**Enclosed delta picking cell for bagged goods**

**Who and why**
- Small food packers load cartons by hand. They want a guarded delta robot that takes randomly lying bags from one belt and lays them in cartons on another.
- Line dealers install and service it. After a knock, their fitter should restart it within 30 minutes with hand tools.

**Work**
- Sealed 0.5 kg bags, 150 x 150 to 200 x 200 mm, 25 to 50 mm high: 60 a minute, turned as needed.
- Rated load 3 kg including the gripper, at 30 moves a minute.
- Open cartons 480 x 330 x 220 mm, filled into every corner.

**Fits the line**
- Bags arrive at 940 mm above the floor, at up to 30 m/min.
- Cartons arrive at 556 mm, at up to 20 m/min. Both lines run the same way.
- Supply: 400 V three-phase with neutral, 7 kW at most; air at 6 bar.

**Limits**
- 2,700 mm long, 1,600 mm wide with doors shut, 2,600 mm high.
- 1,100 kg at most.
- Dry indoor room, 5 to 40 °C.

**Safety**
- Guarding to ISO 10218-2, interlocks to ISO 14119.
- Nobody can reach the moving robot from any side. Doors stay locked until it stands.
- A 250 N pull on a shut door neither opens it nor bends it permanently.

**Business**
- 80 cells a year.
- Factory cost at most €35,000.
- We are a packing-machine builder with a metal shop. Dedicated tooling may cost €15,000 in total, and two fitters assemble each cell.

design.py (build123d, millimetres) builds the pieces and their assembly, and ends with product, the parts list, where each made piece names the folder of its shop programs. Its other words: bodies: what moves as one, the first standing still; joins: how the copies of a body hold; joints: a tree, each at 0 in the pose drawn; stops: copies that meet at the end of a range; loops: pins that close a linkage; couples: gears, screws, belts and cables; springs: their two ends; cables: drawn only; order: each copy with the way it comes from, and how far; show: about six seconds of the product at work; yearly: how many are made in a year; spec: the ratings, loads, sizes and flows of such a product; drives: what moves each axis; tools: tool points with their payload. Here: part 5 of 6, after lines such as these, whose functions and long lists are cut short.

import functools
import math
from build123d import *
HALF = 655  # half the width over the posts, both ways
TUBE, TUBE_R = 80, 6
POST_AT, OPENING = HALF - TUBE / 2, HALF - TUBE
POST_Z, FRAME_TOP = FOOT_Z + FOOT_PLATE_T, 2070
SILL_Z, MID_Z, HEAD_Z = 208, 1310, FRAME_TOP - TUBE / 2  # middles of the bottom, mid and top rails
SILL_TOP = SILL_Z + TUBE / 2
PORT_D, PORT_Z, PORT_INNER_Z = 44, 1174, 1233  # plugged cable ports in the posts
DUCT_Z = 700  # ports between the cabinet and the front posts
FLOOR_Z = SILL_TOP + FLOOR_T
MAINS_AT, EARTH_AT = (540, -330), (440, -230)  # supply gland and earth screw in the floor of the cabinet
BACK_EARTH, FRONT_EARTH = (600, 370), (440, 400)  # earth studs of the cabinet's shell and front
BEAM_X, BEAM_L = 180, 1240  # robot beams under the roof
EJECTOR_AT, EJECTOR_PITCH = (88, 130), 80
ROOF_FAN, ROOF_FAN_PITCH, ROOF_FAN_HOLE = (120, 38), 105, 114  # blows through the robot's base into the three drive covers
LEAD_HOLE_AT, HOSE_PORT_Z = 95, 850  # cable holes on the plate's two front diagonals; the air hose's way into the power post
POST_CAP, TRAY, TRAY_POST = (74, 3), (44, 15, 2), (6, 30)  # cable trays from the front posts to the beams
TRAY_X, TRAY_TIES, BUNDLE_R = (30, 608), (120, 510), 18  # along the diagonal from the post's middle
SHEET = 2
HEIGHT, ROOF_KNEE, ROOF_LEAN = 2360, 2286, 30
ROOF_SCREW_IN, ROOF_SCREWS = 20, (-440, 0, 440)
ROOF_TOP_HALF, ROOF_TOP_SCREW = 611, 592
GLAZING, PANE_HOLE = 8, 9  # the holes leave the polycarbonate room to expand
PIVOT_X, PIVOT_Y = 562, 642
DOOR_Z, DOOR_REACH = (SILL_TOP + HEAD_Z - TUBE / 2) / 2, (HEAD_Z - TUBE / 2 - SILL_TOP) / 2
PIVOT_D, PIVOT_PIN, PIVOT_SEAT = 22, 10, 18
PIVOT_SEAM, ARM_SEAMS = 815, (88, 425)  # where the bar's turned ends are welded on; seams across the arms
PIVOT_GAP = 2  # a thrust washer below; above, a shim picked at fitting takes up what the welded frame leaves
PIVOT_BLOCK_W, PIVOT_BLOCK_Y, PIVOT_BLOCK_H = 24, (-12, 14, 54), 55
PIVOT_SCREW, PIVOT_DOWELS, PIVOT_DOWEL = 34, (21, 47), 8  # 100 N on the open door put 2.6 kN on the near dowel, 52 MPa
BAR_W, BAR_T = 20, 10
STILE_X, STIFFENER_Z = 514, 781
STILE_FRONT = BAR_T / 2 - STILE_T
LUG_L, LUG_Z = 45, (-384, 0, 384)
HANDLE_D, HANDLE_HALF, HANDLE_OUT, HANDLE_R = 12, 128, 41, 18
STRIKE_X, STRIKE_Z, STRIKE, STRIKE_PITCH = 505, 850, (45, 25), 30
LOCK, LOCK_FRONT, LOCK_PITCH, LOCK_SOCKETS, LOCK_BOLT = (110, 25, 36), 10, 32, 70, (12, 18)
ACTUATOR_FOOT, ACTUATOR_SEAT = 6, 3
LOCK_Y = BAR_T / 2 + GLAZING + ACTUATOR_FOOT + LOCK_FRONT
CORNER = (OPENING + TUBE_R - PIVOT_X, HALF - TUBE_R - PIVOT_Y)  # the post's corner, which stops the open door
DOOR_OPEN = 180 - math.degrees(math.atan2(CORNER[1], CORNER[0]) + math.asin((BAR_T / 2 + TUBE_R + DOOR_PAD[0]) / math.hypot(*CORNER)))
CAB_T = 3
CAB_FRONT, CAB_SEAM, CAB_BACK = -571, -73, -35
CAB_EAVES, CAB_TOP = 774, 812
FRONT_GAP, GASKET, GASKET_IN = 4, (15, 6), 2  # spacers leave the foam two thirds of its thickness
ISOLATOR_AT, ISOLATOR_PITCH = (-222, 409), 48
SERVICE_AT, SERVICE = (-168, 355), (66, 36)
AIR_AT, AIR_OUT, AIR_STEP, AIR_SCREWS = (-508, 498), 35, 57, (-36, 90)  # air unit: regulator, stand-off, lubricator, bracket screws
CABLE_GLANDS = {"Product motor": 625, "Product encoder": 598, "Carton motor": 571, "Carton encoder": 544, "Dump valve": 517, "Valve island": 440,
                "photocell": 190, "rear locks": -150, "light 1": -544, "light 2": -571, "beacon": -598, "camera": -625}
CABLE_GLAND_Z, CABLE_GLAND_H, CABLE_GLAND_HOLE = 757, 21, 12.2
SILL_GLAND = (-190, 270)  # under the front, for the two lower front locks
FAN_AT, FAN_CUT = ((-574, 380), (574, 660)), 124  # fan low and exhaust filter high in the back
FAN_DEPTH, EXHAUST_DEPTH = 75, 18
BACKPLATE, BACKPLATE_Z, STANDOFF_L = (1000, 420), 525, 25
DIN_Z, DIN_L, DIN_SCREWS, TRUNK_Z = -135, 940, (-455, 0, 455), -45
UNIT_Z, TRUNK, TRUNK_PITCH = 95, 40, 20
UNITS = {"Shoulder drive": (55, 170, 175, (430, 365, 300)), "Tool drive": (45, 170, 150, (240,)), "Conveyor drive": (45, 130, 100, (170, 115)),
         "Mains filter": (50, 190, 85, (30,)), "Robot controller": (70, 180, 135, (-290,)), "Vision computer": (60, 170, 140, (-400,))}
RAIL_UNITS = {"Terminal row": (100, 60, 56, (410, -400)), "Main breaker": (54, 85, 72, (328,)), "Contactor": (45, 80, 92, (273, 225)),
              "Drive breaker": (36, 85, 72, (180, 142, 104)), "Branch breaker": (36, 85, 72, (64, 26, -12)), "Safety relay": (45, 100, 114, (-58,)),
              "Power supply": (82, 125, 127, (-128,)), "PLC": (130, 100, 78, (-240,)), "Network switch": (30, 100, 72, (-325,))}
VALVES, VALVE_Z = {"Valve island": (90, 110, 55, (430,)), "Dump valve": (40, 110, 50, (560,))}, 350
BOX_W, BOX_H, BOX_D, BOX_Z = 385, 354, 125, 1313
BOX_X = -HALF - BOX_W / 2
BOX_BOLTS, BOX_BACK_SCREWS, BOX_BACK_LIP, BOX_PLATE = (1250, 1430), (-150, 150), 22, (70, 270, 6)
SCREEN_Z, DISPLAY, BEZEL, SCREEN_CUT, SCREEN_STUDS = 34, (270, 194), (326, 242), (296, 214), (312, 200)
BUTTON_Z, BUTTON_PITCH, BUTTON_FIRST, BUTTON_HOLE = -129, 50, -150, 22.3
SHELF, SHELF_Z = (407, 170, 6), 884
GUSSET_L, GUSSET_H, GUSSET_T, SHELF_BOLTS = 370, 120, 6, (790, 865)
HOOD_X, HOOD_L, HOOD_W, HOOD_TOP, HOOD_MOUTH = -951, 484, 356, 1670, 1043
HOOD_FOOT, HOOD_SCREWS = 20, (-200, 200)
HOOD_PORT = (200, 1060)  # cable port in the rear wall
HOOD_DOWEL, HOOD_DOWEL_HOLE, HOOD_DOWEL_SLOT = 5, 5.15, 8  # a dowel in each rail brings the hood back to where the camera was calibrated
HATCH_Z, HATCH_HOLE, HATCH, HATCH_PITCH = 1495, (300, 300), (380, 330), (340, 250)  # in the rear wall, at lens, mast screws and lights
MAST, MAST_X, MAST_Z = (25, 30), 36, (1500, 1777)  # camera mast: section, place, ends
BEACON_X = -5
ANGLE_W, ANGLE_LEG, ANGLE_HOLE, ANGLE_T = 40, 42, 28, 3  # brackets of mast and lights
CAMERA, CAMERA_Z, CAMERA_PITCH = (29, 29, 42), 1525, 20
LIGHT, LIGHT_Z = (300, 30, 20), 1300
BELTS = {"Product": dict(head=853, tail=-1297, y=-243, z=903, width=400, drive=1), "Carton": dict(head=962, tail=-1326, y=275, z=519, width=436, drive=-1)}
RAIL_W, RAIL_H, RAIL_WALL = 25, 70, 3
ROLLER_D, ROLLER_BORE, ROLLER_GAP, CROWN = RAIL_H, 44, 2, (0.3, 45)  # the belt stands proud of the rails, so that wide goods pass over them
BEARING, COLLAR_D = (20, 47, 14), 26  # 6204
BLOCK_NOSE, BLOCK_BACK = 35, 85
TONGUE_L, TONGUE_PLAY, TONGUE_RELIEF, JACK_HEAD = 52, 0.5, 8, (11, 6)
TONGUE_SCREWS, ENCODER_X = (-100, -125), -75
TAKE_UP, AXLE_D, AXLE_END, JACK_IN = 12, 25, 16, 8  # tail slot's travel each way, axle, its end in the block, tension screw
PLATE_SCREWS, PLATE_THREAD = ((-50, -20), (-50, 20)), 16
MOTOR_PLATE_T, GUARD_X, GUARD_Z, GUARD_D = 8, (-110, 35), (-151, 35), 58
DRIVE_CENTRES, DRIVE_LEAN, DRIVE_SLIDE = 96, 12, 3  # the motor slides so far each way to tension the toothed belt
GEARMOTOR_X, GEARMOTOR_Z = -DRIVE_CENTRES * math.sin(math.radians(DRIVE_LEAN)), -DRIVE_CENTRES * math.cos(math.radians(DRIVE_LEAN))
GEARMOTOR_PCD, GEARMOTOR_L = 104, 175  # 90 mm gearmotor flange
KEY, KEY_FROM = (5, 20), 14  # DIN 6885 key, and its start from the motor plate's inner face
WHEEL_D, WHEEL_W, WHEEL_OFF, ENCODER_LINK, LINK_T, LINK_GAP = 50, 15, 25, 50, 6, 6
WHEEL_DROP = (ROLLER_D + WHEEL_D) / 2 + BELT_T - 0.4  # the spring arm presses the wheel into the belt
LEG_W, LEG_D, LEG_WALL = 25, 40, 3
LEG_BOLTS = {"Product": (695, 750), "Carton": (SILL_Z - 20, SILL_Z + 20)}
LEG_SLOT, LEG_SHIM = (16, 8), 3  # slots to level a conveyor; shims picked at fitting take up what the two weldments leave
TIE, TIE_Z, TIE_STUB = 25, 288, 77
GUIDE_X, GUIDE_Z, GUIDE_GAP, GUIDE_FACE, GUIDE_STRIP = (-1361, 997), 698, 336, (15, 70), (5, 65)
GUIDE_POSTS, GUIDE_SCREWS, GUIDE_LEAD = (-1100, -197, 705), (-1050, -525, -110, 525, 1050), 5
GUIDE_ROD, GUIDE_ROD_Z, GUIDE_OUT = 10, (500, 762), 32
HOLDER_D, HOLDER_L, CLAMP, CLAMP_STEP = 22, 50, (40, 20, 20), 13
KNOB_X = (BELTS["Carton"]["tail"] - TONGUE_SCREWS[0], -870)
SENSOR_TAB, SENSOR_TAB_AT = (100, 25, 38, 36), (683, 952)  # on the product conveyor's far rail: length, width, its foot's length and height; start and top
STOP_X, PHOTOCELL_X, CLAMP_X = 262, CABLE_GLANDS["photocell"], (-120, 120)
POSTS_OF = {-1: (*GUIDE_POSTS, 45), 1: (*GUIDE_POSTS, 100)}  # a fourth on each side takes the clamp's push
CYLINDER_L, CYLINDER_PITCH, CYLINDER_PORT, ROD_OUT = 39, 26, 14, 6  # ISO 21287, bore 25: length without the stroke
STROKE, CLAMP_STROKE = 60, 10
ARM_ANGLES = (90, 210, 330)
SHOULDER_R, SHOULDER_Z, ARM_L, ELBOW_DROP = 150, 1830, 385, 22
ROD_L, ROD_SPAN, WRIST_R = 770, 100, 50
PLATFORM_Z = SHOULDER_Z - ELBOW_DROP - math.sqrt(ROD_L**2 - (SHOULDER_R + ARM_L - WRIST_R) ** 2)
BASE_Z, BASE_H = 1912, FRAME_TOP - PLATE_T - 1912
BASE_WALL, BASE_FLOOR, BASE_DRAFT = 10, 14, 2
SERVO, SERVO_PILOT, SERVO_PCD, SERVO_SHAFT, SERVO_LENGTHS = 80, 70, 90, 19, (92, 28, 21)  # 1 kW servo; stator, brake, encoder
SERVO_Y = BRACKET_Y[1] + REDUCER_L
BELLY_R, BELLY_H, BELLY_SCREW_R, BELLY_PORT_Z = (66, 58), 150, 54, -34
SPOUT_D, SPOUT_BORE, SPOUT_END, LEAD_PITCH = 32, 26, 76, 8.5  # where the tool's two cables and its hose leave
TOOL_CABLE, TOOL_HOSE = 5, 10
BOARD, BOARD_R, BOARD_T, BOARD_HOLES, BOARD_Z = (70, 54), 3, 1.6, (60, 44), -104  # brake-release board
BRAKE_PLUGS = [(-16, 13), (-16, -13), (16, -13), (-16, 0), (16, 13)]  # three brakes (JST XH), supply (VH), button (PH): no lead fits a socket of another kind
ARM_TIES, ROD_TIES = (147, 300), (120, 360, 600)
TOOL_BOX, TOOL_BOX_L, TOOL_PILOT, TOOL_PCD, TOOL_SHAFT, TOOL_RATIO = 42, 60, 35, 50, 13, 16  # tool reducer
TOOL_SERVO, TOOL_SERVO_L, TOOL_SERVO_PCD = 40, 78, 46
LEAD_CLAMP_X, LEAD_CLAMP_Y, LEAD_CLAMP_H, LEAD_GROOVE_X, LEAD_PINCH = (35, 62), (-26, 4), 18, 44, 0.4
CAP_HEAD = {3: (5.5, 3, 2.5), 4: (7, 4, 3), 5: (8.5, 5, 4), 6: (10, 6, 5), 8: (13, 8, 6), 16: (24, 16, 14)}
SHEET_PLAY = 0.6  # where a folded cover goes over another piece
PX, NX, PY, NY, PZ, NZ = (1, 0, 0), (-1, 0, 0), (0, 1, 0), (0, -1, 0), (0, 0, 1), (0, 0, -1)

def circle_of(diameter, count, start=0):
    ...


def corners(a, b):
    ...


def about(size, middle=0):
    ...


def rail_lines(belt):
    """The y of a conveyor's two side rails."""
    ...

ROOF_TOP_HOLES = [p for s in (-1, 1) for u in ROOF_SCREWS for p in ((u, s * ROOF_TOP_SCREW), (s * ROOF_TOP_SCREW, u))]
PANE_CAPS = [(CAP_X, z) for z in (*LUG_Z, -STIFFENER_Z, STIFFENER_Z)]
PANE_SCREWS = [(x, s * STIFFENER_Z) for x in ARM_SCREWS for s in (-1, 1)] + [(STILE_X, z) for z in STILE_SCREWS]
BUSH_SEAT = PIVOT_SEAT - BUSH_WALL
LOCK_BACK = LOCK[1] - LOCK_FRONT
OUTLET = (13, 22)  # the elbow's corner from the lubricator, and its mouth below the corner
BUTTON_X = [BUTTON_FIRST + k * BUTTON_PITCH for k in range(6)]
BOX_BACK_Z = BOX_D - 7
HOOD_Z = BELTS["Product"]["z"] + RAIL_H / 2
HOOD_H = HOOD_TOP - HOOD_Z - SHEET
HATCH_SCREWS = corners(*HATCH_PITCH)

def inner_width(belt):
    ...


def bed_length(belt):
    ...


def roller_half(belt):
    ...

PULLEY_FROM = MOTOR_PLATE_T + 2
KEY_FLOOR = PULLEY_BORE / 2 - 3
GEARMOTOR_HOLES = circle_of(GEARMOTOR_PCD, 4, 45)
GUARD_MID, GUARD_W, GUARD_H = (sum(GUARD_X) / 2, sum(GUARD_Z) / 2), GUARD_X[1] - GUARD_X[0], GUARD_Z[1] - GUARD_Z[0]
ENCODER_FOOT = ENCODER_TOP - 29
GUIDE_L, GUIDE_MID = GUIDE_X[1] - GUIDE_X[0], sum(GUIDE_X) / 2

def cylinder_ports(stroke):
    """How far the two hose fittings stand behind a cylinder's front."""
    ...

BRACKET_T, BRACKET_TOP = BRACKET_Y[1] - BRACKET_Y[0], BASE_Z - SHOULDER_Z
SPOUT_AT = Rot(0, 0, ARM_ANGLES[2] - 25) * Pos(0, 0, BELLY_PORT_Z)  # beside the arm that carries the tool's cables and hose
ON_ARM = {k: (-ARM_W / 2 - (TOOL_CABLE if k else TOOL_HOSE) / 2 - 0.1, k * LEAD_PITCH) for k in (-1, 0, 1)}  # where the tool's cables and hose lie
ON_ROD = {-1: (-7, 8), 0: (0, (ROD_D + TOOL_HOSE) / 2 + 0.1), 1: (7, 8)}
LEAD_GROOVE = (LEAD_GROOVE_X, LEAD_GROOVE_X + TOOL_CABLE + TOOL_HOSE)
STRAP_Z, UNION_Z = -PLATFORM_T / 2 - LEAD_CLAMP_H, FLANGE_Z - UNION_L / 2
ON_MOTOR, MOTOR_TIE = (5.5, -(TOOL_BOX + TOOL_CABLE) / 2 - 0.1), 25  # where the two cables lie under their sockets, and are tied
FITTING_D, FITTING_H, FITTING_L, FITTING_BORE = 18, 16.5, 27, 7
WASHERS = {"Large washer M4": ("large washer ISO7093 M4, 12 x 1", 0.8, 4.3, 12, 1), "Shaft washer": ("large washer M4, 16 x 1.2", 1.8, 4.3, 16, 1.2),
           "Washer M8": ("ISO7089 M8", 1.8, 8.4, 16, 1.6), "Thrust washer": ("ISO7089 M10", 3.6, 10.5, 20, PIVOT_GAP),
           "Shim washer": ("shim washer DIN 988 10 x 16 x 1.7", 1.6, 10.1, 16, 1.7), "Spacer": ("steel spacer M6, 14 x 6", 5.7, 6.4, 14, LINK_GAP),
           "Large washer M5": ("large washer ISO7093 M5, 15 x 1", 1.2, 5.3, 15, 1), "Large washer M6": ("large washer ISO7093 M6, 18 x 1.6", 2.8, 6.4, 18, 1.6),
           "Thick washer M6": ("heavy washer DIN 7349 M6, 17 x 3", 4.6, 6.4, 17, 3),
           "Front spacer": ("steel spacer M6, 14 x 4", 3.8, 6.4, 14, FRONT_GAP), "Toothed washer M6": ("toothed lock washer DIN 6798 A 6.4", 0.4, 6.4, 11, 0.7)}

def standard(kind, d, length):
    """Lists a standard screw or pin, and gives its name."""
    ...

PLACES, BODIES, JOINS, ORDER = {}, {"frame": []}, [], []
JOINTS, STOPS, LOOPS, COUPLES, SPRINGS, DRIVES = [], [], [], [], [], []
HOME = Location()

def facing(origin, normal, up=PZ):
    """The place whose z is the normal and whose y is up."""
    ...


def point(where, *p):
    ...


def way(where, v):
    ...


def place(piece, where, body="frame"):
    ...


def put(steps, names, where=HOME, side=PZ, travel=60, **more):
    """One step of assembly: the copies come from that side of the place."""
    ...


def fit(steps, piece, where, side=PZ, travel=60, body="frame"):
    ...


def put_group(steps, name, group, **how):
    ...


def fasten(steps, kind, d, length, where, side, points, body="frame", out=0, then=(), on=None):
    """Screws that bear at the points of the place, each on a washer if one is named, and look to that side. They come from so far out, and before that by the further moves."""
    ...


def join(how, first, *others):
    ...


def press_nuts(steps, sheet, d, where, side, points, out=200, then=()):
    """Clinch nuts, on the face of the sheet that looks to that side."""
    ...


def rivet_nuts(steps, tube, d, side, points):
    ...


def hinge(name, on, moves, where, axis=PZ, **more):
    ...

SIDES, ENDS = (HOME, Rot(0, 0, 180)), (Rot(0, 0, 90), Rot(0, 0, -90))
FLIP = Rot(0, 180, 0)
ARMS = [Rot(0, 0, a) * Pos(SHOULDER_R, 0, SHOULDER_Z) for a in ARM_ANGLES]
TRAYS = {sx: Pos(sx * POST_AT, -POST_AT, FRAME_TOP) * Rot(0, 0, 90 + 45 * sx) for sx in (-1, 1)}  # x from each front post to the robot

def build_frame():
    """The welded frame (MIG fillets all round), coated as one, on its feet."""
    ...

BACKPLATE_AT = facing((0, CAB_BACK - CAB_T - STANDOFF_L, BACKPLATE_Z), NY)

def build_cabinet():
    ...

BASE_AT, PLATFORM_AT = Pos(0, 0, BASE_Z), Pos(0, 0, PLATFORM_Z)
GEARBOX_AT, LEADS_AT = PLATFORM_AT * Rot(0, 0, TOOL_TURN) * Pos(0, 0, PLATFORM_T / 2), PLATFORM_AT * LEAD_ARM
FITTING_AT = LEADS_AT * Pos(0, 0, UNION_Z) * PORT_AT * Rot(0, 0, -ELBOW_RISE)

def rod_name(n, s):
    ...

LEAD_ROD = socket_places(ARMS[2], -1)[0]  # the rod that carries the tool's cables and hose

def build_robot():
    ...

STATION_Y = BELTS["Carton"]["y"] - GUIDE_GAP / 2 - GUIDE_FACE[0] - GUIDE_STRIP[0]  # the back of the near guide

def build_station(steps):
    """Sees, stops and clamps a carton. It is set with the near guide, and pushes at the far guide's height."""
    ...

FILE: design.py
def build_guides(steps, rail):
    """The carton lane's side guides, and the knobs with their saddles."""
    y, z, width = (BELTS["Carton"][k] for k in ("y", "z", "width"))
    near, top = rail_lines("Carton")[0], z + RAIL_H / 2
    rivet_nuts(steps, rail, 6, PZ, [(KNOB_X[1], near, top)])
    for piece in ("Knob saddle", "Rail knob"):
        put(steps, [place(piece, Pos(x, near, top + SHEET)) for x in KNOB_X])
    for s in (-1, 1):
        rod_y, out, posts = y + s * (width / 2 + GUIDE_OUT), (0, s, 0), POSTS_OF[s]
        put(steps, [place("Guide rod", Pos(x, rod_y, GUIDE_ROD_Z[0])) for x in posts])
        fasten(steps, "Set screw", 6, 12, HOME, out, [(x, rod_y + s * (GUIDE_ROD / 2 + 12), z) for x in posts])
        put(steps, [place("Cross clamp", Pos(x + CLAMP_STEP / 2, rod_y, GUIDE_Z)) for x in posts], travel=100)
        fasten(steps, "Set screw", 6, 10, HOME, NX, [(x - GUIDE_ROD / 2 - 10, rod_y, GUIDE_Z) for x in posts])
        guide, at = [], Pos(GUIDE_MID, y + s * (GUIDE_GAP / 2 + GUIDE_FACE[0]), GUIDE_Z) * Rot(90 + 90 * s, 0, 0)
        kind, pin = ("Station", "Guide pin") if s < 0 else ("Guide", "Long guide pin")
        strip = fit(guide, f"{kind} strip", at * Pos(0, -GUIDE_STRIP[0] / 2))
        join("weld", strip, *put(guide, [place(pin, at * facing((x + CLAMP_STEP - GUIDE_MID, -GUIDE_STRIP[0], 0), NY)) for x in posts], at, NY))
        put(guide, [place(face, at) for face in (("Station face", "Outfeed face") if s < 0 else ("Guide face",))], at, PY)
        fasten(guide, "Tapping screw", 4.2, 16, at, NY, [(x, -GUIDE_STRIP[0], 0) for x in GUIDE_SCREWS], on="Large washer M5")
        put_group(steps, f"guide {'near' if s < 0 else 'far'}", guide, path=[[0, -s * 110, 0], [0, 0, 150]])
        fasten(steps, "Set screw", 6, 10, HOME, PX, [(x + CLAMP_STEP + GUIDE_ROD / 2 + 10, rod_y, GUIDE_Z) for x in posts])
    build_station(steps)


def wheel_place(belt):
    """Where the encoder's wheel runs, under the head roller."""
    facts, rail = BELTS[belt], rail_lines(belt)[BELTS[belt]["drive"] < 0]
    return Pos(facts["head"], rail + WHEEL_OFF - ENCODER_LINK * (facts["drive"] < 0), facts["z"] - WHEEL_DROP)

def build_conveyor(belt):
    steps, lower = [], belt.lower()
    head, tail, y, z, width, d = (BELTS[belt][k] for k in ("head", "tail", "y", "z", "width", "drive"))
    rail_y, under = dict(zip((-1, 1), rail_lines(belt))), z - RAIL_H / 2
    roll, idle, shaft, wheel = (f"{lower} {part}" for part in ("head roller", "tail roller", "motor", "encoder"))
    across = lambda x, s, out, towards=PX: Plane((x, y + s * out, z), towards, (0, s, 0)).location
    # the welded frame: bed, rails and legs (TIG)
    halves = [fit(steps, f"{belt} bed", Pos(x, y, z + ROLLER_D / 2)) for x in about(bed_length(belt), (head + tail) / 2)]
    rails = {s: fit(steps, f"{belt} rail", Pos(0, rail_y[s], z), (0, s, 0)) for s in (-1, 1)}
    for half in halves:
        join("weld", half, *rails.values())
    feet = []
    for sx in (-1, 1):
        legs = {}
        for s in ((-1,) if (belt, sx) == ("Product", 1) else (-1, 1)):
            at = Pos(sx * (HALF + LEG_SHIM), rail_y[s]) * Rot(0, 0, -90 * sx)
            legs[s] = fit(steps, "Perforated leg" if (belt, s) == ("Product", 1) else f"{belt} leg", at, NZ)
            join("weld", rails[s], legs[s])
            feet.append(at)
        if belt == "Carton":
            x = sx * (HALF + LEG_SHIM + LEG_D / 2)
            join("weld", fit(steps, "Leg tie", facing((x, rail_y[-1] + LEG_W / 2, TIE_Z), PY), NY, 250), *legs.values())
            join("weld", fit(steps, "Tie stub", facing((x, rail_y[-1] - LEG_W / 2, TIE_Z), NY)), legs[-1])
    if belt == "Product":
        join("weld", rails[1], fit(steps, "Rail post", Pos(0, rail_y[1], CAB_TOP), NZ))
        join("weld", rails[1], fit(steps, "Sensor tab", Pos(SENSOR_TAB_AT[0], y + width / 2, SENSOR_TAB_AT[1]), PY))
        for s in (-1, 1):
            rivet_nuts(steps, rails[s], 5, PZ, [(HOOD_X + x, rail_y[s], HOOD_Z) for x in HOOD_SCREWS])
            join("press", rails[s], fit(steps, standard("Dowel", HOOD_DOWEL, 10), Pos(HOOD_X, rail_y[s], HOOD_Z - 5)))
    for s in (-1, 1) if belt == "Carton" else ():
        holders = [place("Rod holder", facing((x, y + s * width / 2, z), (0, s, 0), PX)) for x in POSTS_OF[s]]
        join("weld", rails[s], *put(steps, holders, side=(0, s, 0)))
    # head roller in its blocks
    group, line = [], (GEARMOTOR_X, 0, GEARMOTOR_Z)
    drive = across(head, d, width / 2, line)
    driver = fit(group, f"{belt} roller", across(head, 1, 0), body=roll)
    for s in (-1, 1):
        journal = fit(group, "Drive journal" if s == d else "Journal", across(head, s, roller_half(belt), line), body=roll)
        seat = across(head, s, inner_width(belt) / 2)
        inner, outer = put(group, [place("Bearing inner ring", seat, roll), place("Bearing outer ring", seat)], seat, travel=100)
        holder = fit(group, "Drive block" if s == d else "Head block", seat * Rot(180, 0, 0), NZ, 100)
        join("press", journal, driver, inner)
        join("press", holder, outer)
    put_group(steps, f"{lower} head", group, side=PX, travel=120)
    # tail roller on its axle
    group = []
    spindle = fit(group, f"{belt} axle", across(tail, 1, 0))
    idler = fit(group, f"{belt} roller", across(tail, 1, 0), travel=450, body=idle)
    for s in (-1, 1):
        seat = across(tail, s, roller_half(belt) - BEARING[2])
        inner, outer = put(group, [place("Bearing inner ring", seat), place("Bearing outer ring", seat, idle)], seat)
        join("press", spindle, inner)
        join("press", idler, outer)
        at = across(tail, s, inner_width(belt) / 2, NX) * Rot(180, 0, 0)
        fit(group, "Tail block", at, NZ)
        fasten(group, "Cap screw", 6, 40, at, PX, [(BLOCK_NOSE - JACK_HEAD[1], 0, -JACK_IN)])
    put_group(steps, f"{lower} tail", group, side=NX, travel=120)
    link_at = (head + (TONGUE_SCREWS[1] if d > 0 else ENCODER_X), rail_y[-d])
    holes = [(x, rail_y[s]) for s in (-1, 1) for u in TONGUE_SCREWS for x in (head + u, tail - u)]
    fasten(steps, "Button screw", 6, 16, HOME, NZ, [(*p, under) for p in holes if p != link_at])
    loop = put(steps, place(f"{belt} belt", Pos(head, y, z)), in_place="wound")[0]  # drawn round the rollers and laced, so the welded frame stays whole
    # gearmotor, toothed belt and guard
    plate = facing((head, y + d * (width + MOTOR_PLATE_T) / 2 + MOTOR_PLATE_T / 2, z), NY)
    out, face = (0, d, 0), y + d * (width / 2 + MOTOR_PLATE_T)
    fit(steps, "Motor plate", plate, (0, 0, -d), 80)
    fasten(steps, "Cap screw", 8, 20, HOME, out, [(head + u, face, z + v) for u, v in PLATE_SCREWS])
    motor, second = Pos(GEARMOTOR_X, 0, GEARMOTOR_Z) * across(head, d, width / 2), drive * Pos(DRIVE_CENTRES, 0)
    unit = put(steps, [place(f"{belt} gearhead", motor), place(f"{belt} motor", motor), place(f"{belt} motor shaft", second, shaft)], path=[[0, -d * 60, 0], [120, 0, 0]])
    # hexagon heads: a spanner reaches them under the taut belt
    fasten(steps, "Hex bolt", 8, 20, HOME, out, [(head + GEARMOTOR_X + u, face, z + GEARMOTOR_Z + v) for u, v in GEARMOTOR_HOLES], on="Washer M8")
    fit(steps, "Key", drive, PX, 30, roll)
    pulleys = []
    for at, body in ((drive, roll), (second, shaft)):
        pulleys.append(fit(steps, "Pulley", at * Pos(0, 0, PULLEY_FROM), body=body))
        fasten(steps, "Set screw", 5, 10, at, PX, [(KEY_FLOOR + KEY[0] + 10, 0, PULLEY_FROM + 6)], body)
    toothed = put(steps, place("Timing belt", drive * Pos(0, 0, PULLEY_FROM + 22.5)), in_place="wound")[0]
    guard = facing((head + GUARD_MID[0], y + d * width / 2, z + GUARD_MID[1]), out)
    fit(steps, "Drive guard", guard, travel=80)
    for s in (-1, 1):
        fasten(steps, "Button screw", 4, 8, guard, (0, s, 0), [(0, s * GUARD_H / 2, MOTOR_PLATE_T / 2)])
    # belt encoder
    fit(steps, "Spacer", Pos(*link_at, under - LINK_GAP), NZ)
    fit(steps, "Encoder link", Pos(*link_at, under - LINK_GAP) * Rot(0, 0, 45 * d - 45), NZ)
    fasten(steps, "Button screw", 6, 25, HOME, NZ, [(*link_at, under - LINK_GAP - LINK_T)])
    at = wheel_place(belt)
    runner = put(steps, [place("Belt encoder", at), place("Encoder wheel", at, wheel)], side=NZ, travel=150)[1]
    fasten(steps, "Cap screw", 5, 35, at, NZ, [(ENCODER_X, -WHEEL_OFF, ENCODER_FOOT)])
    if belt == "Carton":
        build_guides(steps, rails[-1])
    put_group(ORDER, f"{lower} conveyor", steps, path=[[0, 0, 170], [2600, 0, 0]])
    for at in feet:
        put(ORDER, [place("Leg shim", at * facing((0, 0, h), NY)) for h in LEG_BOLTS[belt]], at, PX, 30)
        fasten(ORDER, "Cap screw", 6, 16, at, PY, [(0, LEG_WALL, h) for h in LEG_BOLTS[belt]], out=50, on="Thick washer M6")
    hinge(f"{lower} belt", "frame", roll, Pos(head, y, z), PY)
    hinge(shaft, "frame", shaft, Pos(head + GEARMOTOR_X, y + d * width / 2, z + GEARMOTOR_Z), PY)
    hinge(idle, "frame", idle, Pos(tail, y, z), PY)
    hinge(wheel, "frame", wheel, wheel_place(belt), PY)
    COUPLES.append({"follows": f"{lower} belt", "drive": shaft, "between": pulleys, "belt": toothed})
    COUPLES.append({"follows": idle, "drive": f"{lower} belt", "between": [idler, driver], "belt": loop})
    COUPLES.append({"follows": wheel, "drive": f"{lower} belt", "between": [runner, driver], "belt": loop, "crossed": True})
    DRIVES.append({"joint": shaft, "by": [unit[0], unit[2]], **({"rated": 11, "peak": 17, "speed": 900} if belt == "Product" else {"rated": 17, "peak": 25, "speed": 600})})


HOOD_AT = Pos(HOOD_X, BELTS["Product"]["y"], HOOD_Z)


def build_hood():
    steps, inner = [], HOOD_W / 2 - SHEET
    top = fit(steps, "Hood top", HOOD_AT * Pos(0, 0, HOOD_H))
    mast = HOOD_AT * facing((MAST_X + MAST[0] / 2, 0, HOOD_H), PX, NZ)
    join("weld", top, fit(steps, "Hood angle", mast, PY))
    walls, lights = [], []
    for piece, side in zip(("Hood front", "Hood back"), SIDES):
        walls.append(fit(steps, piece, HOOD_AT * side * Pos(0, -inner), NZ))
        lights.append(HOOD_AT * side * Pos(0, -inner, LIGHT_Z - HOOD_Z))
        angle = place("Hood angle", lights[-1])
        put(steps, angle, side=PX, travel=300)
        join("weld", walls[-1], top, angle)
    hatch = HOOD_AT * facing((0, HOOD_W / 2, HATCH_Z - HOOD_Z), PY)
    press_nuts(steps, walls[1], 6, hatch, NZ, [(x, y, -SHEET) for x, y in HATCH_SCREWS], 60, [(400, 0, 0)])
    for s in (-1, 1):
        join("weld", fit(steps, "Hood end", HOOD_AT * facing((s * HOOD_L / 2, 0, 0), (-s, 0, 0)), NZ), *walls)  # spot welds
    fit(steps, "Camera mast", HOOD_AT * Pos(MAST_X, 0, -HOOD_Z), travel=200)
    fasten(steps, "Cap screw", 5, 12, mast, PZ, [(x, ANGLE_HOLE, ANGLE_T) for x in about(16)])
    beacon = HOOD_AT * Pos(BEACON_X, 0, HOOD_H + SHEET)
    fit(steps, "Beacon", beacon)
    fit(steps, "Contact block", beacon, NZ, 750)
    fit(steps, "Camera", HOOD_AT * Pos(MAST_X - (MAST[0] + CAMERA[0]) / 2, 0, CAMERA_Z - HOOD_Z), NZ, 650)
    fasten(steps, "Cap screw", 3, 30, HOOD_AT, PX, [(MAST_X + MAST[0] / 2, 0, z - HOOD_Z) for z in about(CAMERA_PITCH, CAMERA_Z)])
    for at in lights:
        fit(steps, "Bar light", at * Pos(0, ANGLE_HOLE), NZ, 400)
        fasten(steps, "Cap screw", 5, 10, at, PZ, [(x, ANGLE_HOLE, ANGLE_T) for x in about(16)], then=[way(at, (0, 80, 0)), (0, 0, -500)])
    join("snap", walls[1], fit(steps, "Hood grommet", HOOD_AT * facing((HOOD_PORT[0], HOOD_W / 2, HOOD_PORT[1] - HOOD_Z), PY)))
    put_group(ORDER, "hood", steps, travel=900)
    fasten(ORDER, "Button screw", 5, 14, HOME, PZ, [(HOOD_X + x, y, HOOD_Z + SHEET) for x in HOOD_SCREWS for y in rail_lines("Product")])
    fit(ORDER, "Hood hatch", hatch)
    put(ORDER, [place("Rail knob", hatch * Pos(x, y, SHEET)) for x, y in HATCH_SCREWS], hatch)


BOX_AT = facing((BOX_X, -HALF, BOX_Z), NY)


def build_operator_station():
    shelf = []
    gusset = fit(shelf, "Shelf gusset", Pos(-HALF, -POST_AT, SHELF_Z))
    join("weld", gusset, fit(shelf, "Shelf", Pos(-HALF - SHELF[0] / 2, -POST_AT, SHELF_Z)))
    put_group(ORDER, "shelf", shelf, side=NY, travel=200)
    fasten(ORDER, "Button screw", 6, 12, HOME, NX, [(-HALF - GUSSET_T, -POST_AT, z) for z in SHELF_BOLTS])
    fit(ORDER, "Operator box", BOX_AT, travel=200)
    wall, from_behind = -HALF - SHEET, [[-30, 0, 0], [0, 130, 0]]
    put(ORDER, place("Box clamp plate", facing((wall, -POST_AT, sum(BOX_BOLTS) / 2), NX)), path=from_behind)
    fasten(ORDER, "Button screw", 6, 16, HOME, NX, [(wall - BOX_PLATE[2], -POST_AT, z) for z in BOX_BOLTS])
    join("snap", "Operator post-1", *put(ORDER, place("Box grommet", facing((wall, -POST_AT, PORT_Z), NX)), path=from_behind))
    screen = BOX_AT * Pos(0, SCREEN_Z)
    join("glue", *put(ORDER, [place("Touch panel", screen), place("Touch glass", screen)], screen, travel=100))
    put(ORDER, [place("Nut M4", screen * Pos(x, y, -SHEET) * FLIP) for x, y in corners(*SCREEN_STUDS)], screen, NZ, 160)
    row = [BOX_AT * Pos(x, BUTTON_Z) for x in BUTTON_X]
    put(ORDER, map(place, ("Emergency stop", "Reset button", "Start button", "Pause button", "Selector", "Key switch"), row), screen)
    put(ORDER, [place("Contact block", at) for at in row], screen, NZ, 140)
    lid = []
    back = fit(lid, "Operator box back", BOX_AT * Pos(0, 0, -BOX_D))
    for s in (-1, 1):
        lip = s * ((BOX_H - SHEET_PLAY) / 2 - 2 * SHEET)
        press_nuts(lid, back, 4, BOX_AT, (0, -s, 0), [(x, lip, 6 - BOX_BACK_Z) for x in BOX_BACK_SCREWS], 20, [way(BOX_AT, (0, 0, 60))])
    put_group(ORDER, "box back", lid, where=BOX_AT, side=NZ)
    for s in (-1, 1):
        fasten(ORDER, "Button screw", 4, 8, BOX_AT, (0, s, 0), [(x, s * BOX_H / 2, 6 - BOX_BACK_Z) for x in BOX_BACK_SCREWS])


def build_door(name, at, upright, post_name):
    steps, inside = [], BAR_T / 2 + GLAZING
    sills, blocks, locks = [at * turn * Pos(0, 0, -DOOR_REACH) for turn in (HOME, FLIP)[::upright]], [], []
    bar = fit(steps, "Pivot bar", at, body=name)
    ends = [fit(steps, "Pivot end", sill * Pos(0, 0, DOOR_REACH - PIVOT_SEAM), NZ, body=name) for sill in sills]
    arms = put(steps, [place("Door arm", at * Pos(0, 0, z), name) for z in about(2 * STIFFENER_Z)], at, PX)
    join("weld", bar, *ends, *arms, *put(steps, [place("Door lug", at * Pos(0, 0, z), name) for z in LUG_Z], at, PX))
    stile = fit(steps, "Door stile", at * Pos(STILE_X, 0), PX, body=name)
    strikes = [at * facing((STRIKE_X, BAR_T / 2, z), NY) for z in about(2 * STRIKE_Z)]
    join("weld", stile, *arms, *put(steps, [place("Strike plate", strike, name) for strike in strikes], at, PX))
    fit(steps, "Door pane", at * Pos(0, BAR_T / 2), PY, body=name)
    put(steps, [place("Pane fixing", at * facing((x, inside, z), PY), name) for x, z in PANE_CAPS], at, PY)
    fasten(steps, "Button screw", 6, 16, at, PY, [(x, inside, z) for x, z in PANE_SCREWS], name, on="Large washer M6")
    fit(steps, "Door handle", at * Pos(STILE_X, STILE_FRONT), NY, body=name)
    fasten(steps, "Button screw", 6, 45, at, PY, [(STILE_X, inside, z) for z in about(2 * HANDLE_HALF)], name, on="Large washer M6")
    for sill, end, s, shim in zip(sills, ends, (upright, -upright), ("Thrust washer", "Shim washer")):
        foot = at * facing((STRIKE_X, inside, -s * STRIKE_Z), PY)
        actuator = fit(steps, "Door actuator", foot, body=name)
        put(steps, [place("One-way screw", foot * Pos(x, 0, ACTUATOR_SEAT), name) for x in about(STRIKE_PITCH)], foot)
        join("press", end, fit(steps, standard("Dowel", PIVOT_PIN, 35), sill * Pos(0, 0, PIVOT_SEAT + PIVOT_GAP - 15), NZ, body=name))
        fit(steps, shim, sill * Pos(0, 0, PIVOT_SEAT + PIVOT_GAP - WASHERS[shim][-1]), NZ, body=name)
        bearing = []
        blocks.append(fit(bearing, "Pivot block", sill))
        join("press", blocks[-1], fit(bearing, "Pivot bush", sill * Pos(0, 0, BUSH_SEAT)))
        put_group(steps, blocks[-1].lower(), bearing, where=sill, side=NZ)
        seat = sill * Pos(s * STRIKE_X, LOCK_Y)
        locks.append([fit(ORDER, "Door switch", seat, NY, 100), actuator])
        fasten(ORDER, "Cap screw", 5, 45, seat, PZ, [(x, 0, LOCK[2]) for x in about(LOCK_PITCH)])
    put_group(ORDER, name, steps, where=at, side=NY, travel=150)
    for sill, holder in zip(sills, blocks):
        out, away = DOOR_REACH - 40, [way(at, (0, 130, 0)), way(at, (-900, 0, 0))]
        dowels = [place(standard("Dowel", PIVOT_DOWEL, 60), sill * Pos(0, y, PIVOT_BLOCK_H - 60)) for y in PIVOT_DOWELS]
        join("press", holder, *put(ORDER, dowels, path=[way(sill, (0, 0, out)), *away]))
        fasten(ORDER, "Cap screw", 6, 55, sill, PZ, [(0, PIVOT_SCREW, PIVOT_BLOCK_H - CAP_HEAD[6][1])], out=out, then=away)
    pads = put(ORDER, [place("Door pad", at * Pos(-CORNER[0], -CORNER[1], z)) for z in about(2 * STIFFENER_Z)], at, NY)
    join("glue", post_name, *pads)
    hinge(name, "frame", name, at, NZ, range=[0, round(DOOR_OPEN, 1)], holds_by=locks[0])
    STOPS.append({"joint": name, "at": 0, "between": locks[0][::-1]})
    STOPS.append({"joint": name, "at": round(DOOR_OPEN, 1), "between": [arms[0], pads[0]]})


def build_roof():
    for piece, turns in (("Roof side", SIDES), ("Roof end", ENDS)):
        for turn in turns:
            at, group = turn * Pos(0, 0, FRAME_TOP), []
            fascia = fit(group, piece, at)
            press_nuts(group, fascia, 5, turn, NZ, [(x, -ROOF_TOP_SCREW, HEIGHT - 2 * SHEET) for x in ROOF_SCREWS], 20, [way(turn, (0, 100, 0))])
            put_group(ORDER, fascia.lower(), group, travel=400)
            fasten(ORDER, "Cap screw", 6, 8, at, PZ, [(x, ROOF_SCREW_IN - HALF, SHEET) for x in ROOF_SCREWS], out=120, then=[way(at, (0, 100, 0)), (0, 0, 300)])
    fit(ORDER, "Roof top", Pos(0, 0, HEIGHT - SHEET))
    fasten(ORDER, "Button screw", 5, 8, HOME, PZ, [(x, y, HEIGHT) for x, y in ROOF_TOP_HOLES])


build_frame()
build_cabinet()
build_conveyor("Carton")
build_conveyor("Product")
build_robot()
build_operator_station()
build_hood()
for side, pair, posts in zip(SIDES, ("front", "rear"), (("Operator post-1", "Power post-1"), ("Outfeed post-1", "Infeed post-1"))):
    build_door(f"{pair} left door", side * Pos(-PIVOT_X, -PIVOT_Y, DOOR_Z), 1, posts[0])
    build_door(f"{pair} right door", side * Pos(PIVOT_X, -PIVOT_Y, DOOR_Z) * FLIP, -1, posts[1])
build_roof()


# ================================================================ Cables and hoses

CABLES = []
POWER, SIGNAL, WIRE, EARTH, HOSE, FLEX = "#e07818 rubber", "#a9abad rubber", "#23407a rubber", "#9ab520 rubber", "#3f86d6 rubber", "#d9d9d6 rubber"


def laid(d, *points, body="frame"):
    """The way along straight runs between the points, with bends of four diameters' radius."""
    points = [Vector(p) for p in points]
    runs = [(b - a).normalized() for a, b in zip(points, points[1:])]
    stops = [(points[0], runs[0])]
    for corner, before, after in zip(points[1:], runs, runs[1:]):
        back = 4 * d * math.tan(math.radians(before.get_angle(after) / 2))
        stops += [(corner - before * back, before), (corner + after * back, after)]
    return [[body, list(p), list(run)] for p, run in stops + [(points[-1], runs[-1])]]


def cable(d, finish, *points, on=()):
    """A cable that is laid through the points of the frame, and may go on over the moving links."""
    CABLES.append({"d": d, "finish": finish, "through": laid(d, *points) + list(on)})


PANEL_Y, TRUNK_AT = BACKPLATE_AT.position.Y - CAB_T, BACKPLATE_Z + TRUNK_Z
FIRST_LANE = PANEL_Y - 240


def plug(unit, n=0, pin=0):
    """A place in the plug row on the front of a unit in the cabinet, or in its upper or lower terminals."""
    if unit in UNITS:
        w, h, d, places = UNITS[unit]
        return Vector(places[n] - w / 4, PANEL_Y - d - 10, BACKPLATE_Z + UNIT_Z - 6 - 8 * pin)
    w, h, d, places = RAIL_UNITS[unit]
    return Vector(places[n] - w / 2 + 4 + 7.5 * (pin // 2), PANEL_Y - d + 18, BACKPLATE_Z + DIN_Z + (h / 4 + 11) * (-1) ** pin)


def signal_plug(unit, n=0, pin=0):
    w, _, d, places = UNITS[unit]
    return Vector(places[n] + w / 4, PANEL_Y - d - 6, BACKPLATE_Z + UNIT_Z + 15 + 10 * pin)


def wire(finish, lane, *ends):
    """A wire between two units, through the slots of the wiring duct."""
    y, tips = PANEL_Y - 8 - 4 * lane, []
    for unit, n in ends:
        _, h, _, places = (UNITS | RAIL_UNITS)[unit]
        tips.append((TRUNK_PITCH * round(places[n] / TRUNK_PITCH), y, BACKPLATE_Z + (UNIT_Z - h / 2 if unit in UNITS else DIN_Z + h / 2)))
    if abs(tips[0][0] - tips[1][0]) > TRUNK_PITCH:
        cable(3.5, finish, tips[0], (tips[0][0], y, TRUNK_AT), (tips[1][0], y, TRUNK_AT), tips[1])
    else:
        cable(3.5, finish, (tips[1][0], y, tips[0][2]), tips[1])


def across_cabinet(start, x, z, y=None):
    """From a plug out to a lane of its own, and along that to x and z."""
    y = y or FIRST_LANE - 9 * (len(CABLES) % 20)
    return [start, (start.X, y, start.Z)] + ([(start.X, y, z)] if abs(z - start.Z) > 60 else []) + [(x, y, z)]


LANES = {1: [(-10, -10), (0, -10), (10, -10), (-10, 0), (-10, 10), (0, 0)], -1: [(u, v) for v in (-11, -3.7, 3.7, 11) for u in (-11, -3.7, 3.7, 11)]}
HOSE_LANE = (10, 10)


def up_post(sx, start, z):
    """From a plug through the jamb into a front post, and up it to z."""
    u, v = LANES[sx].pop(0)
    x, y = sx * POST_AT + u, v - POST_AT
    return across_cabinet(start, x, DUCT_Z + v) + [(x, y, DUCT_Z + v), (x, y, z)]


def in_tray(sx, x, y):
    """From that place in a front post: over its top, to where the bundle leaves the tray, and on to above the hole in the robot plate."""
    ahead, aside, _ = (TRAYS[sx].inverse() * Pos(x, y)).position
    hole = (POST_AT - LEAD_HOLE_AT) * math.sqrt(2) - ahead
    return [point(TRAYS[sx], along, aside, TUBE + TRAY[2] + BUNDLE_R - ahead) for along in (ahead, TRAY_X[1] + 40, hole)]


def onto_roof(sx, start):
    """From a plug up a post and along its tray."""
    *below, (x, y, _) = up_post(sx, start, FRAME_TOP)
    return below + in_tray(sx, x, y)[:2]


def into_base(sx, start):
    """From a plug up a post, along its tray and down through the robot plate."""
    *below, (x, y, _) = up_post(sx, start, FRAME_TOP)
    top, _, hole = in_tray(sx, x, y)
    return below + [top, hole, (*hole[:2], BASE_Z + 84)]


def through_back(start, gland, y):
    """From a plug out through a gland of its own, to y."""
    return across_cabinet(start, CABLE_GLANDS[gland], CABLE_GLAND_Z) + [(CABLE_GLANDS[gland], y, CABLE_GLAND_Z)]


def valve_port(valve, x, z, out=25):
    """A place on a valve's body, from its middle and from the wall."""
    return Vector(VALVES[valve][3][0] + x, CAB_BACK + out, VALVE_Z + z)


def wire_cabinet():
    switch, supply = Vector(HALF - CAB_T - 48, *ISOLATOR_AT), plug("Terminal row", 0, 1)
    cable(13, "black rubber", (*MAINS_AT, SILL_Z - 25), (*MAINS_AT, switch.Z - 14), (MAINS_AT[0], switch.Y, switch.Z - 14), switch - Vector(0, 0, 14))
    feed = plug("Terminal row", 0, 10)
    cable(10, "black rubber", switch + Vector(0, 0, 14), (feed.X, switch.Y, switch.Z + 14), feed + Vector(0, 0, 1))
    lug = (EARTH_AT[0], EARTH_AT[1] + 20, FLOOR_Z + 3)
    cable(5, EARTH, supply, (supply.X, supply.Y - 40, supply.Z), (lug[0], lug[1] + 40, supply.Z), (lug[0], lug[1] + 40, lug[2]), lug)
    for pin, (x, z), y, lane in ((3, BACK_EARTH, CAB_BACK - CAB_T - 3, PANEL_Y - 95), (5, FRONT_EARTH, CAB_FRONT - FRONT_GAP + 3, CAB_FRONT + 120)):
        start = plug("Terminal row", 0, pin)
        cable(4, EARTH, start, (start.X, lane, start.Z), (x, lane, z + 50), (x, y, z + 50), (x, y, z + 20))
    servos = [("Shoulder drive", 0), ("Shoulder drive", 1), ("Shoulder drive", 2), ("Tool drive", 0)]
    links = list(zip(servos, servos[1:]))  # from drive to drive: 24 V, STO and the fault contacts
    chain = [("Terminal row", 0), ("Main breaker", 0), ("Mains filter", 0), ("Contactor", 1), ("Contactor", 0)]
    branches = [*[(("Drive breaker", n), servos[n]) for n in range(3)], (("Branch breaker", 0), servos[3]), (("Branch breaker", 1), ("Conveyor drive", 0))]
    mains = [*zip(chain, chain[1:]), *[(chain[-1], breaker) for breaker, _ in branches], *branches, (("Branch breaker", 1), ("Conveyor drive", 1)),
             (("Mains filter", 0), ("Branch breaker", 2)), (("Branch breaker", 2), ("Power supply", 0))]
    low = [(("Power supply", 0), ("Terminal row", 1)), *[(("Terminal row", 1), (unit, 0)) for unit in ("Safety relay", "PLC", "Network switch", "Robot controller", "Vision computer")],
           *[(("Safety relay", 0), (unit, n)) for unit, n in (("Contactor", 0), ("Contactor", 1), ("Tool drive", 0), ("PLC", 0))],
           *[(("PLC", 0), ("Conveyor drive", n)) for n in (0, 1)],
           *[(("Network switch", 0), (unit, 0)) for unit in ("PLC", "Robot controller", "Vision computer")], *links]
    for k, ends in enumerate(mains):
        wire("black rubber", k % 4, *ends)
    for k, ends in enumerate(low):
        wire(WIRE, 4 + k % 4, *ends)
    bus = [("Robot controller", 0), ("Tool drive", 0), ("Shoulder drive", 2), ("Shoulder drive", 1), ("Shoulder drive", 0)]
    for a, b in zip(bus, bus[1:]):
        a, b, y = signal_plug(*a, 2), signal_plug(*b, 1), PANEL_Y - 215
        cable(5, SIGNAL, a, (a.X, y, a.Z), (b.X, y, b.Z), b)
    corner = FAN_CUT / 2 - 8
    fan = (FAN_AT[0][0] - corner, CAB_BACK - FAN_DEPTH, FAN_AT[0][1] - corner)
    cable(4, WIRE, *across_cabinet(plug("Terminal row", 1, 20), fan[0], fan[2]), fan)
    port = (25 - HALF, *SERVICE_AT)
    start = plug("Network switch", 0, 1)
    cable(5, SIGNAL, start, (start.X, port[1] - 50, start.Z), (port[0] + 90, port[1] - 50, port[2]), (port[0] + 50, port[1], port[2]), port)


def wire_valves():
    """The hoses are all outside the cabinet: from the air unit along its walls to the dump valve and the island, and on to the cylinders and the ejector."""
    top, low = VALVES["Valve island"][1] / 2, -30
    outlet, inlet = Vector(HALF + AIR_OUT, AIR_AT[0] + AIR_STEP + 22 + OUTLET[0], AIR_AT[1] - OUTLET[1]), valve_port("Dump valve", 20, low)
    cable(8, FLEX, outlet, (outlet.X, outlet.Y, inlet.Z), (HALF + 18, outlet.Y + 120, inlet.Z), (HALF + 18, inlet.Y, inlet.Z), inlet)
    cable(8, HOSE, valve_port("Dump valve", -20, 0), valve_port("Valve island", 45, 0))
    for valve, start, x in (("Dump valve", plug("Safety relay", 0, 2), -10), ("Valve island", plug("PLC", 0, 8), 10)):
        end = valve_port(valve, x, top, 44)
        cable(5, SIGNAL, *through_back(start, valve, end.Y), (CABLE_GLANDS[valve], end.Y, end.Z + 150), end + Vector(0, 0, 50), end)
    cylinders = [(STOP_X, STROKE)] + [(x, CLAMP_STROKE) for x in reversed(CLAMP_X)]
    for k, (x, y) in enumerate((x, STATION_Y - back) for x, stroke in cylinders for back in cylinder_ports(stroke)):
        start, z = valve_port("Valve island", 8 * k - 40, top, 48), GUIDE_Z + 54 + 5 * k
        cable(4, HOSE, start, (start.X, start.Y, z), (x, y, z), (x, y, GUIDE_Z + 20 + CYLINDER_PORT))
    start, lid, (x, y) = valve_port("Valve island", 35, top, 40), CAB_TOP + 5, (POST_AT + HOSE_LANE[0], HOSE_LANE[1] - POST_AT)
    ex, ey, port = EJECTOR_AT[0] + 14, EJECTOR_AT[1] - 25, FRAME_TOP + 30
    cable(8, HOSE, start, (start.X, start.Y, lid), (start.X, -350, lid), (POST_AT, -490, HOSE_PORT_Z), (POST_AT, y, HOSE_PORT_Z), (x, y, HOSE_PORT_Z + 150),
          *in_tray(1, x, y)[:2], (ex + 20, -40, FRAME_TOP + TUBE + 10), (ex, ey - 60, port), (ex, ey, port))

def wire_robot():
    floor, board = BASE_Z + BASE_FLOOR, BASE_Z + BOARD_Z + 12
    for n, at in enumerate(ARMS):
        def into_pod(x, y, *rest):
            """Across the base, and through its port into the drive's cover."""
            return [point(at, *p) for p in ((x, y, BRACKET_TOP + 52), *rest)]
        cable(8, POWER, *into_base(1, plug("Shoulder drive", n, 1)), *into_pod(-27, 97, (-27, 97, 47), (-13, SERVO_Y + 46, 47)))
        cable(6, SIGNAL, *into_base(-1, signal_plug("Shoulder drive", n)), *into_pod(-37, 100, (-37, 100, 46), (-33, 205, 46), (-18, SERVO_Y + sum(SERVO_LENGTHS[:2]) + 1, 46)))
        x, y = BRAKE_PLUGS[n]
        cable(4, WIRE, (x, y, board), (x, y, floor + 60), *into_pod(-32, 89, (-32, 89, 58), (9, 150, 58), (9, 180, 45), (9, SERVO_Y + SERVO_LENGTHS[0] + 6, 45)))
    x, y = BRAKE_PLUGS[3]
    cable(5, WIRE, *into_base(1, plug("Terminal row", 1, 18)), (x, y, floor + 40), (x, y, board))
    x, y, button = *BRAKE_PLUGS[4], BASE_Z - BELLY_H + 24
    cable(2.5, WIRE, (x, y, board), (x, y, board + 14), (x, 38, board + 14), (x, 38, button + 11), (0, 0, button + 11), (0, 0, button))
    cable(4, WIRE, *onto_roof(1, plug("Terminal row", 1, 22)), (125, -125, FRAME_TOP + TUBE + 5), (100, -45, FRAME_TOP + 20), (ROOF_FAN[0] / 2, -45, FRAME_TOP + 20))
    ex, ey, port = *EJECTOR_AT, FRAME_TOP + 30
    cable(5, SIGNAL, *onto_roof(-1, plug("PLC", 0, 0)), (-BEAM_X + 30, ey, FRAME_TOP + TUBE + 3), (ex, ey, FRAME_TOP + TUBE + 3), (ex, ey, FRAME_TOP + 62))
    hole = in_tray(1, POST_AT + HOSE_LANE[0], HOSE_LANE[1] - POST_AT)[2][:2]
    vacuum = [(ex - 14, ey - 25, port), (ex - 14, ey - 70, port + 6), (*hole, port + 14), (*hole, BASE_Z + 84)]
    # To the tool: out of the centre cover, along one arm and its rod, with a loop beside each joint. At the worst place in the reach, 20 of slack is left
    # at the shoulder, 55 at the elbow and 60 at the wrist, whose loop stays 20 above a carton's rim.
    arm, out, rod = ARMS[2], BASE_AT * SPOUT_AT, rod_name(3, -1)
    for k, first in ((1, into_base(1, plug("Tool drive", 0, 1))), (-1, into_base(-1, signal_plug("Tool drive"))), (0, vacuum)):
        drop, (side, up), on_rod, inner = point(out, 12, LEAD_PITCH * k, 0), ON_ARM[k], ON_ROD[k], 12 * (k > 0)
        x, z = (LEAD_GROOVE[0] + TOOL_CABLE / 2 if k else LEAD_GROOVE[1] - TOOL_HOSE / 2), STRAP_Z + (TOOL_HOSE - LEAD_PINCH + k * TOOL_CABLE) / 2
        links = [("frame", arm, (25, side - 60 + 6 * k, 28 + up), (1, 0, -0.3)), *[("arm 3", arm, (tie, side, up), PX) for tie in (ARM_TIES[0] - 5, ARM_TIES[1] + 5)],
                 ("arm 3", arm, (ARM_L + 12 + 7 * k, -66, 6 * k - 4), (0.55, -0.45, -0.7)), (rod, LEAD_ROD, (25 + 8 * k, 28, 38), (-0.15, -0.05, 1)),
                 *[(rod, LEAD_ROD, (*on_rod, tie), PZ) for tie in (ROD_TIES[0] - 5, ROD_TIES[2] + 5)],
                 (rod, LEAD_ROD, (min(9 * k, 0), 58 - inner, ROD_L - 85), (0, 0.5, 0.85)), ("platform", LEADS_AT, (x + 18 - 3 * abs(k), inner - 122, 17 + 3 * abs(k)), (-0.45, 0.3, -0.85)),
                 *[("platform", LEADS_AT, (x, y, z), PY) for y in LEAD_CLAMP_Y]]
        if k:  # from the clamp up between two of the platform's arms, to the tie under the sockets
            lane = (-k * ON_MOTOR[0], ON_MOTOR[1])
            links += [("platform", LEADS_AT, (29 + 5 * k, 35 - 2 * k, -3), (-0.5, 0.2, 0.85)), ("platform", GEARBOX_AT, (*lane, 40), PZ),
                      ("platform", GEARBOX_AT, (*lane, TOOL_BOX_L + TOOL_SERVO_L - 30), PZ)]
        else:
            links.append(("platform", FITTING_AT, (FITTING_L, 0, FITTING_H), NX))
        cable(TOOL_CABLE if k else TOOL_HOSE, FLEX, *first, (*drop[:2], floor + 34), drop, point(out, SPOUT_END + 10, LEAD_PITCH * k, 0),
              on=[[body, point(at, *p), way(at, Vector(heading).normalized())] for body, at, p, heading in links])


def wire_conveyors():
    for n, belt in enumerate(BELTS):
        head, y, z, width, d = (BELTS[belt][k] for k in ("head", "y", "z", "width", "drive"))
        motor = Vector(head + GEARMOTOR_X - 51, y + d * (width / 2 + 30 - GEARMOTOR_L), z + GEARMOTOR_Z)
        encoder = Vector(point(wheel_place(belt), ENCODER_X - 10, -16, 4))
        power, pulses = through_back(plug("Conveyor drive", n, 1), f"{belt} motor", 16), through_back(plug("Robot controller", 0, n), f"{belt} encoder", 8)
        if belt == "Product":
            cable(7, SIGNAL, *power, (HALF + 30, 16, CABLE_GLAND_Z), (HALF + 30, motor.Y, motor.Z), motor)
            x, lid = pulses[-1][0], CAB_TOP + 3
            cable(5, SIGNAL, *pulses, (x, 8, lid), (x, -385, lid), (HALF + 60, -385, lid + 8), encoder - Vector(25, 0, 0), encoder)
        else:
            x = power[-1][0]
            cable(7, SIGNAL, *power, (x, 16, motor.Z + 25), (x, motor.Y, motor.Z), motor)
            x = pulses[-1][0]
            cable(5, SIGNAL, *pulses, (x, 8, encoder.Z), (x, encoder.Y, encoder.Z), encoder)
    x = PHOTOCELL_X
    cable(4, SIGNAL, *through_back(plug("PLC", 0, 2), "photocell", 8), (x, 8, GUIDE_Z), (x, STATION_Y - 40, GUIDE_Z))


def wire_hood():
    y, rear, top = BELTS["Product"]["y"], BELTS["Product"]["y"] + HOOD_W / 2, HOOD_TOP - 75
    camera, beacon = HOOD_X + MAST_X - (MAST[0] + CAMERA[0]) / 2, HOOD_X + BEACON_X
    lights = [(HOOD_X + LIGHT[0] / 2, y + s * (HOOD_W / 2 - SHEET - ANGLE_HOLE), LIGHT_Z - LIGHT[2] / 2) for s in (-1, 1)]
    riser, far = HOOD_X + HOOD_PORT[0], y - 60  # round the far side of the mast, away from the hatch
    leads = [(6, signal_plug("Vision computer"), top, [(riser, far, top), (camera, far, top), (camera, y, top), (camera, y, CAMERA_Z + 33)]),
             (4, plug("PLC", 0, 4), top - 8, [(riser, far - 8, top - 8), (beacon, far - 8, top - 8), (beacon, y, top - 8), (beacon, y, HOOD_TOP - 50)]),
             (4, plug("Vision computer", 0, 0), lights[0][2], [(riser, *lights[0][1:]), lights[0]]),
             (4, plug("Vision computer", 0, 1), lights[1][2], [lights[1]])]
    for (d, start, z, rest), (u, v), gland in zip(leads, circle_of(8, 4, 45), ("camera", "beacon", "light 1", "light 2")):
        x, out, port = riser + u, rear + 80 + v, HOOD_PORT[1] + v
        behind_rail = BELTS["Product"]["z"] + u
        cable(d, SIGNAL, *through_back(start, gland, out), (CABLE_GLANDS[gland], out, behind_rail), (x, out, behind_rail), (x, out, port), (x, rear - 32, port), (x, rear - 32, z), *rest)


def wire_controls():
    blocks, back = [point(BOX_AT, x, BUTTON_Z, -50) for x in BUTTON_X], -HALF + 92
    screens = [point(BOX_AT, x, SCREEN_Z - 80, -42) for x in (60, 90)]
    for k, (d, start, end) in enumerate([(5, plug("Safety relay", 0, 0), blocks[0]), (6, plug("PLC", 0, 6), blocks[-1]),
                                         (5, plug("Terminal row", 1, 16), screens[0]), (5, plug("Network switch", 0, 0), screens[1])]):
        z = PORT_Z + 12 - 8 * k
        post = up_post(-1, start, z)
        cable(d, SIGNAL, *post, (-HALF - 30, post[-1][1], z), (-HALF - 50, back, z), (end[0], back, end[2]), end)
    for z in about(16):  # the 24 V feed and the signals' way back
        for a, b in zip(blocks[1:], blocks[2:]):
            a, b = Vector(a) + Vector(6, 0, z), Vector(b) + Vector(-6, 0, z)
            cable(3, WIRE, a, a + Vector(0, 16, 0), b + Vector(0, 16, 0), b)
    # the four upper guard locks lie in series; their cable runs on the two beams
    beam, z = BEAM_X - 30, FRAME_TOP + TUBE + 2.5
    inner, outer = about(LOCK_SOCKETS, PIVOT_X - STRIKE_X)

    def lock(x, sy, out=0):
        return Vector(x, sy * (PIVOT_Y - LOCK_Y - LOCK_BACK - 8 - out), DOOR_Z + DOOR_REACH - LOCK[2] / 2)

    def down_to(sx, sy):
        bend = lock(sx * outer, sy, 26)
        return [(sx * beam, bend.Y, z), (bend.X, bend.Y, z), bend, lock(bend.X, sy)]
    cable(5, SIGNAL, *onto_roof(-1, plug("Safety relay", 0, 1)), (-beam, 0, z), *down_to(-1, 1))
    cable(5, SIGNAL, *down_to(1, 1)[::-1], *down_to(1, -1))
    for sy in (-1, 1):
        cable(5, SIGNAL, lock(-inner, sy), lock(-inner, sy, 22), lock(inner, sy, 22), lock(inner, sy))


def wire_lower_locks():
    """Each pair has a cable of its own and angled plugs: the front pair's leaves under the cabinet's front, the rear pair's crosses the floor."""
    inner, outer = about(LOCK_SOCKETS + 12, PIVOT_X - STRIKE_X)
    y, z, floor = PIVOT_Y - LOCK_Y - LOCK_BACK - 4, SILL_TOP + LOCK[2] / 2, FLOOR_Z + 2.5
    (x, gland), bend = SILL_GLAND, CAB_FRONT - CABLE_GLAND_H - 20
    cable(5, SIGNAL, *across_cabinet(plug("Safety relay", 0, 3), x, gland), (x, bend, gland), (x + 28, bend, z), (x + 64, -y, z), (-outer, -y, z))
    x = CABLE_GLANDS["rear locks"]
    cable(5, SIGNAL, *through_back(plug("Safety relay", 0, 4), "rear locks", 8), (x, 8, floor), (x, y - 80, floor), (x, y, z), (-outer, y, z))
    for s in (-1, 1):
        cable(5, SIGNAL, (-inner, s * y, z), (inner, s * y, z))


wire_cabinet()
wire_controls()
wire_valves()
wire_robot()
wire_conveyors()
wire_hood()
wire_lower_locks()


def shoulders(x, y, z):
    """The three shoulder angles that bring the cups to that point."""
    angles = {}
    for n, a in enumerate(ARM_ANGLES, 1):
        p = Vector(x, y, z - CUP_Z + PLATFORM_Z - SHOULDER_Z).rotate(Axis.Z, -a) + Vector(WRIST_R - SHOULDER_R, 0, 0)
        link, reach = math.hypot(ARM_L, ELBOW_DROP), math.hypot(p.X, p.Z)
        opening = math.acos((link**2 + p.length**2 - ROD_L**2) / (2 * link * reach))
        angles[f"shoulder {n}"] = round(math.degrees(math.atan2(-p.Z, p.X) - opening - math.atan2(ELBOW_DROP, ARM_L)), 1)
    return angles
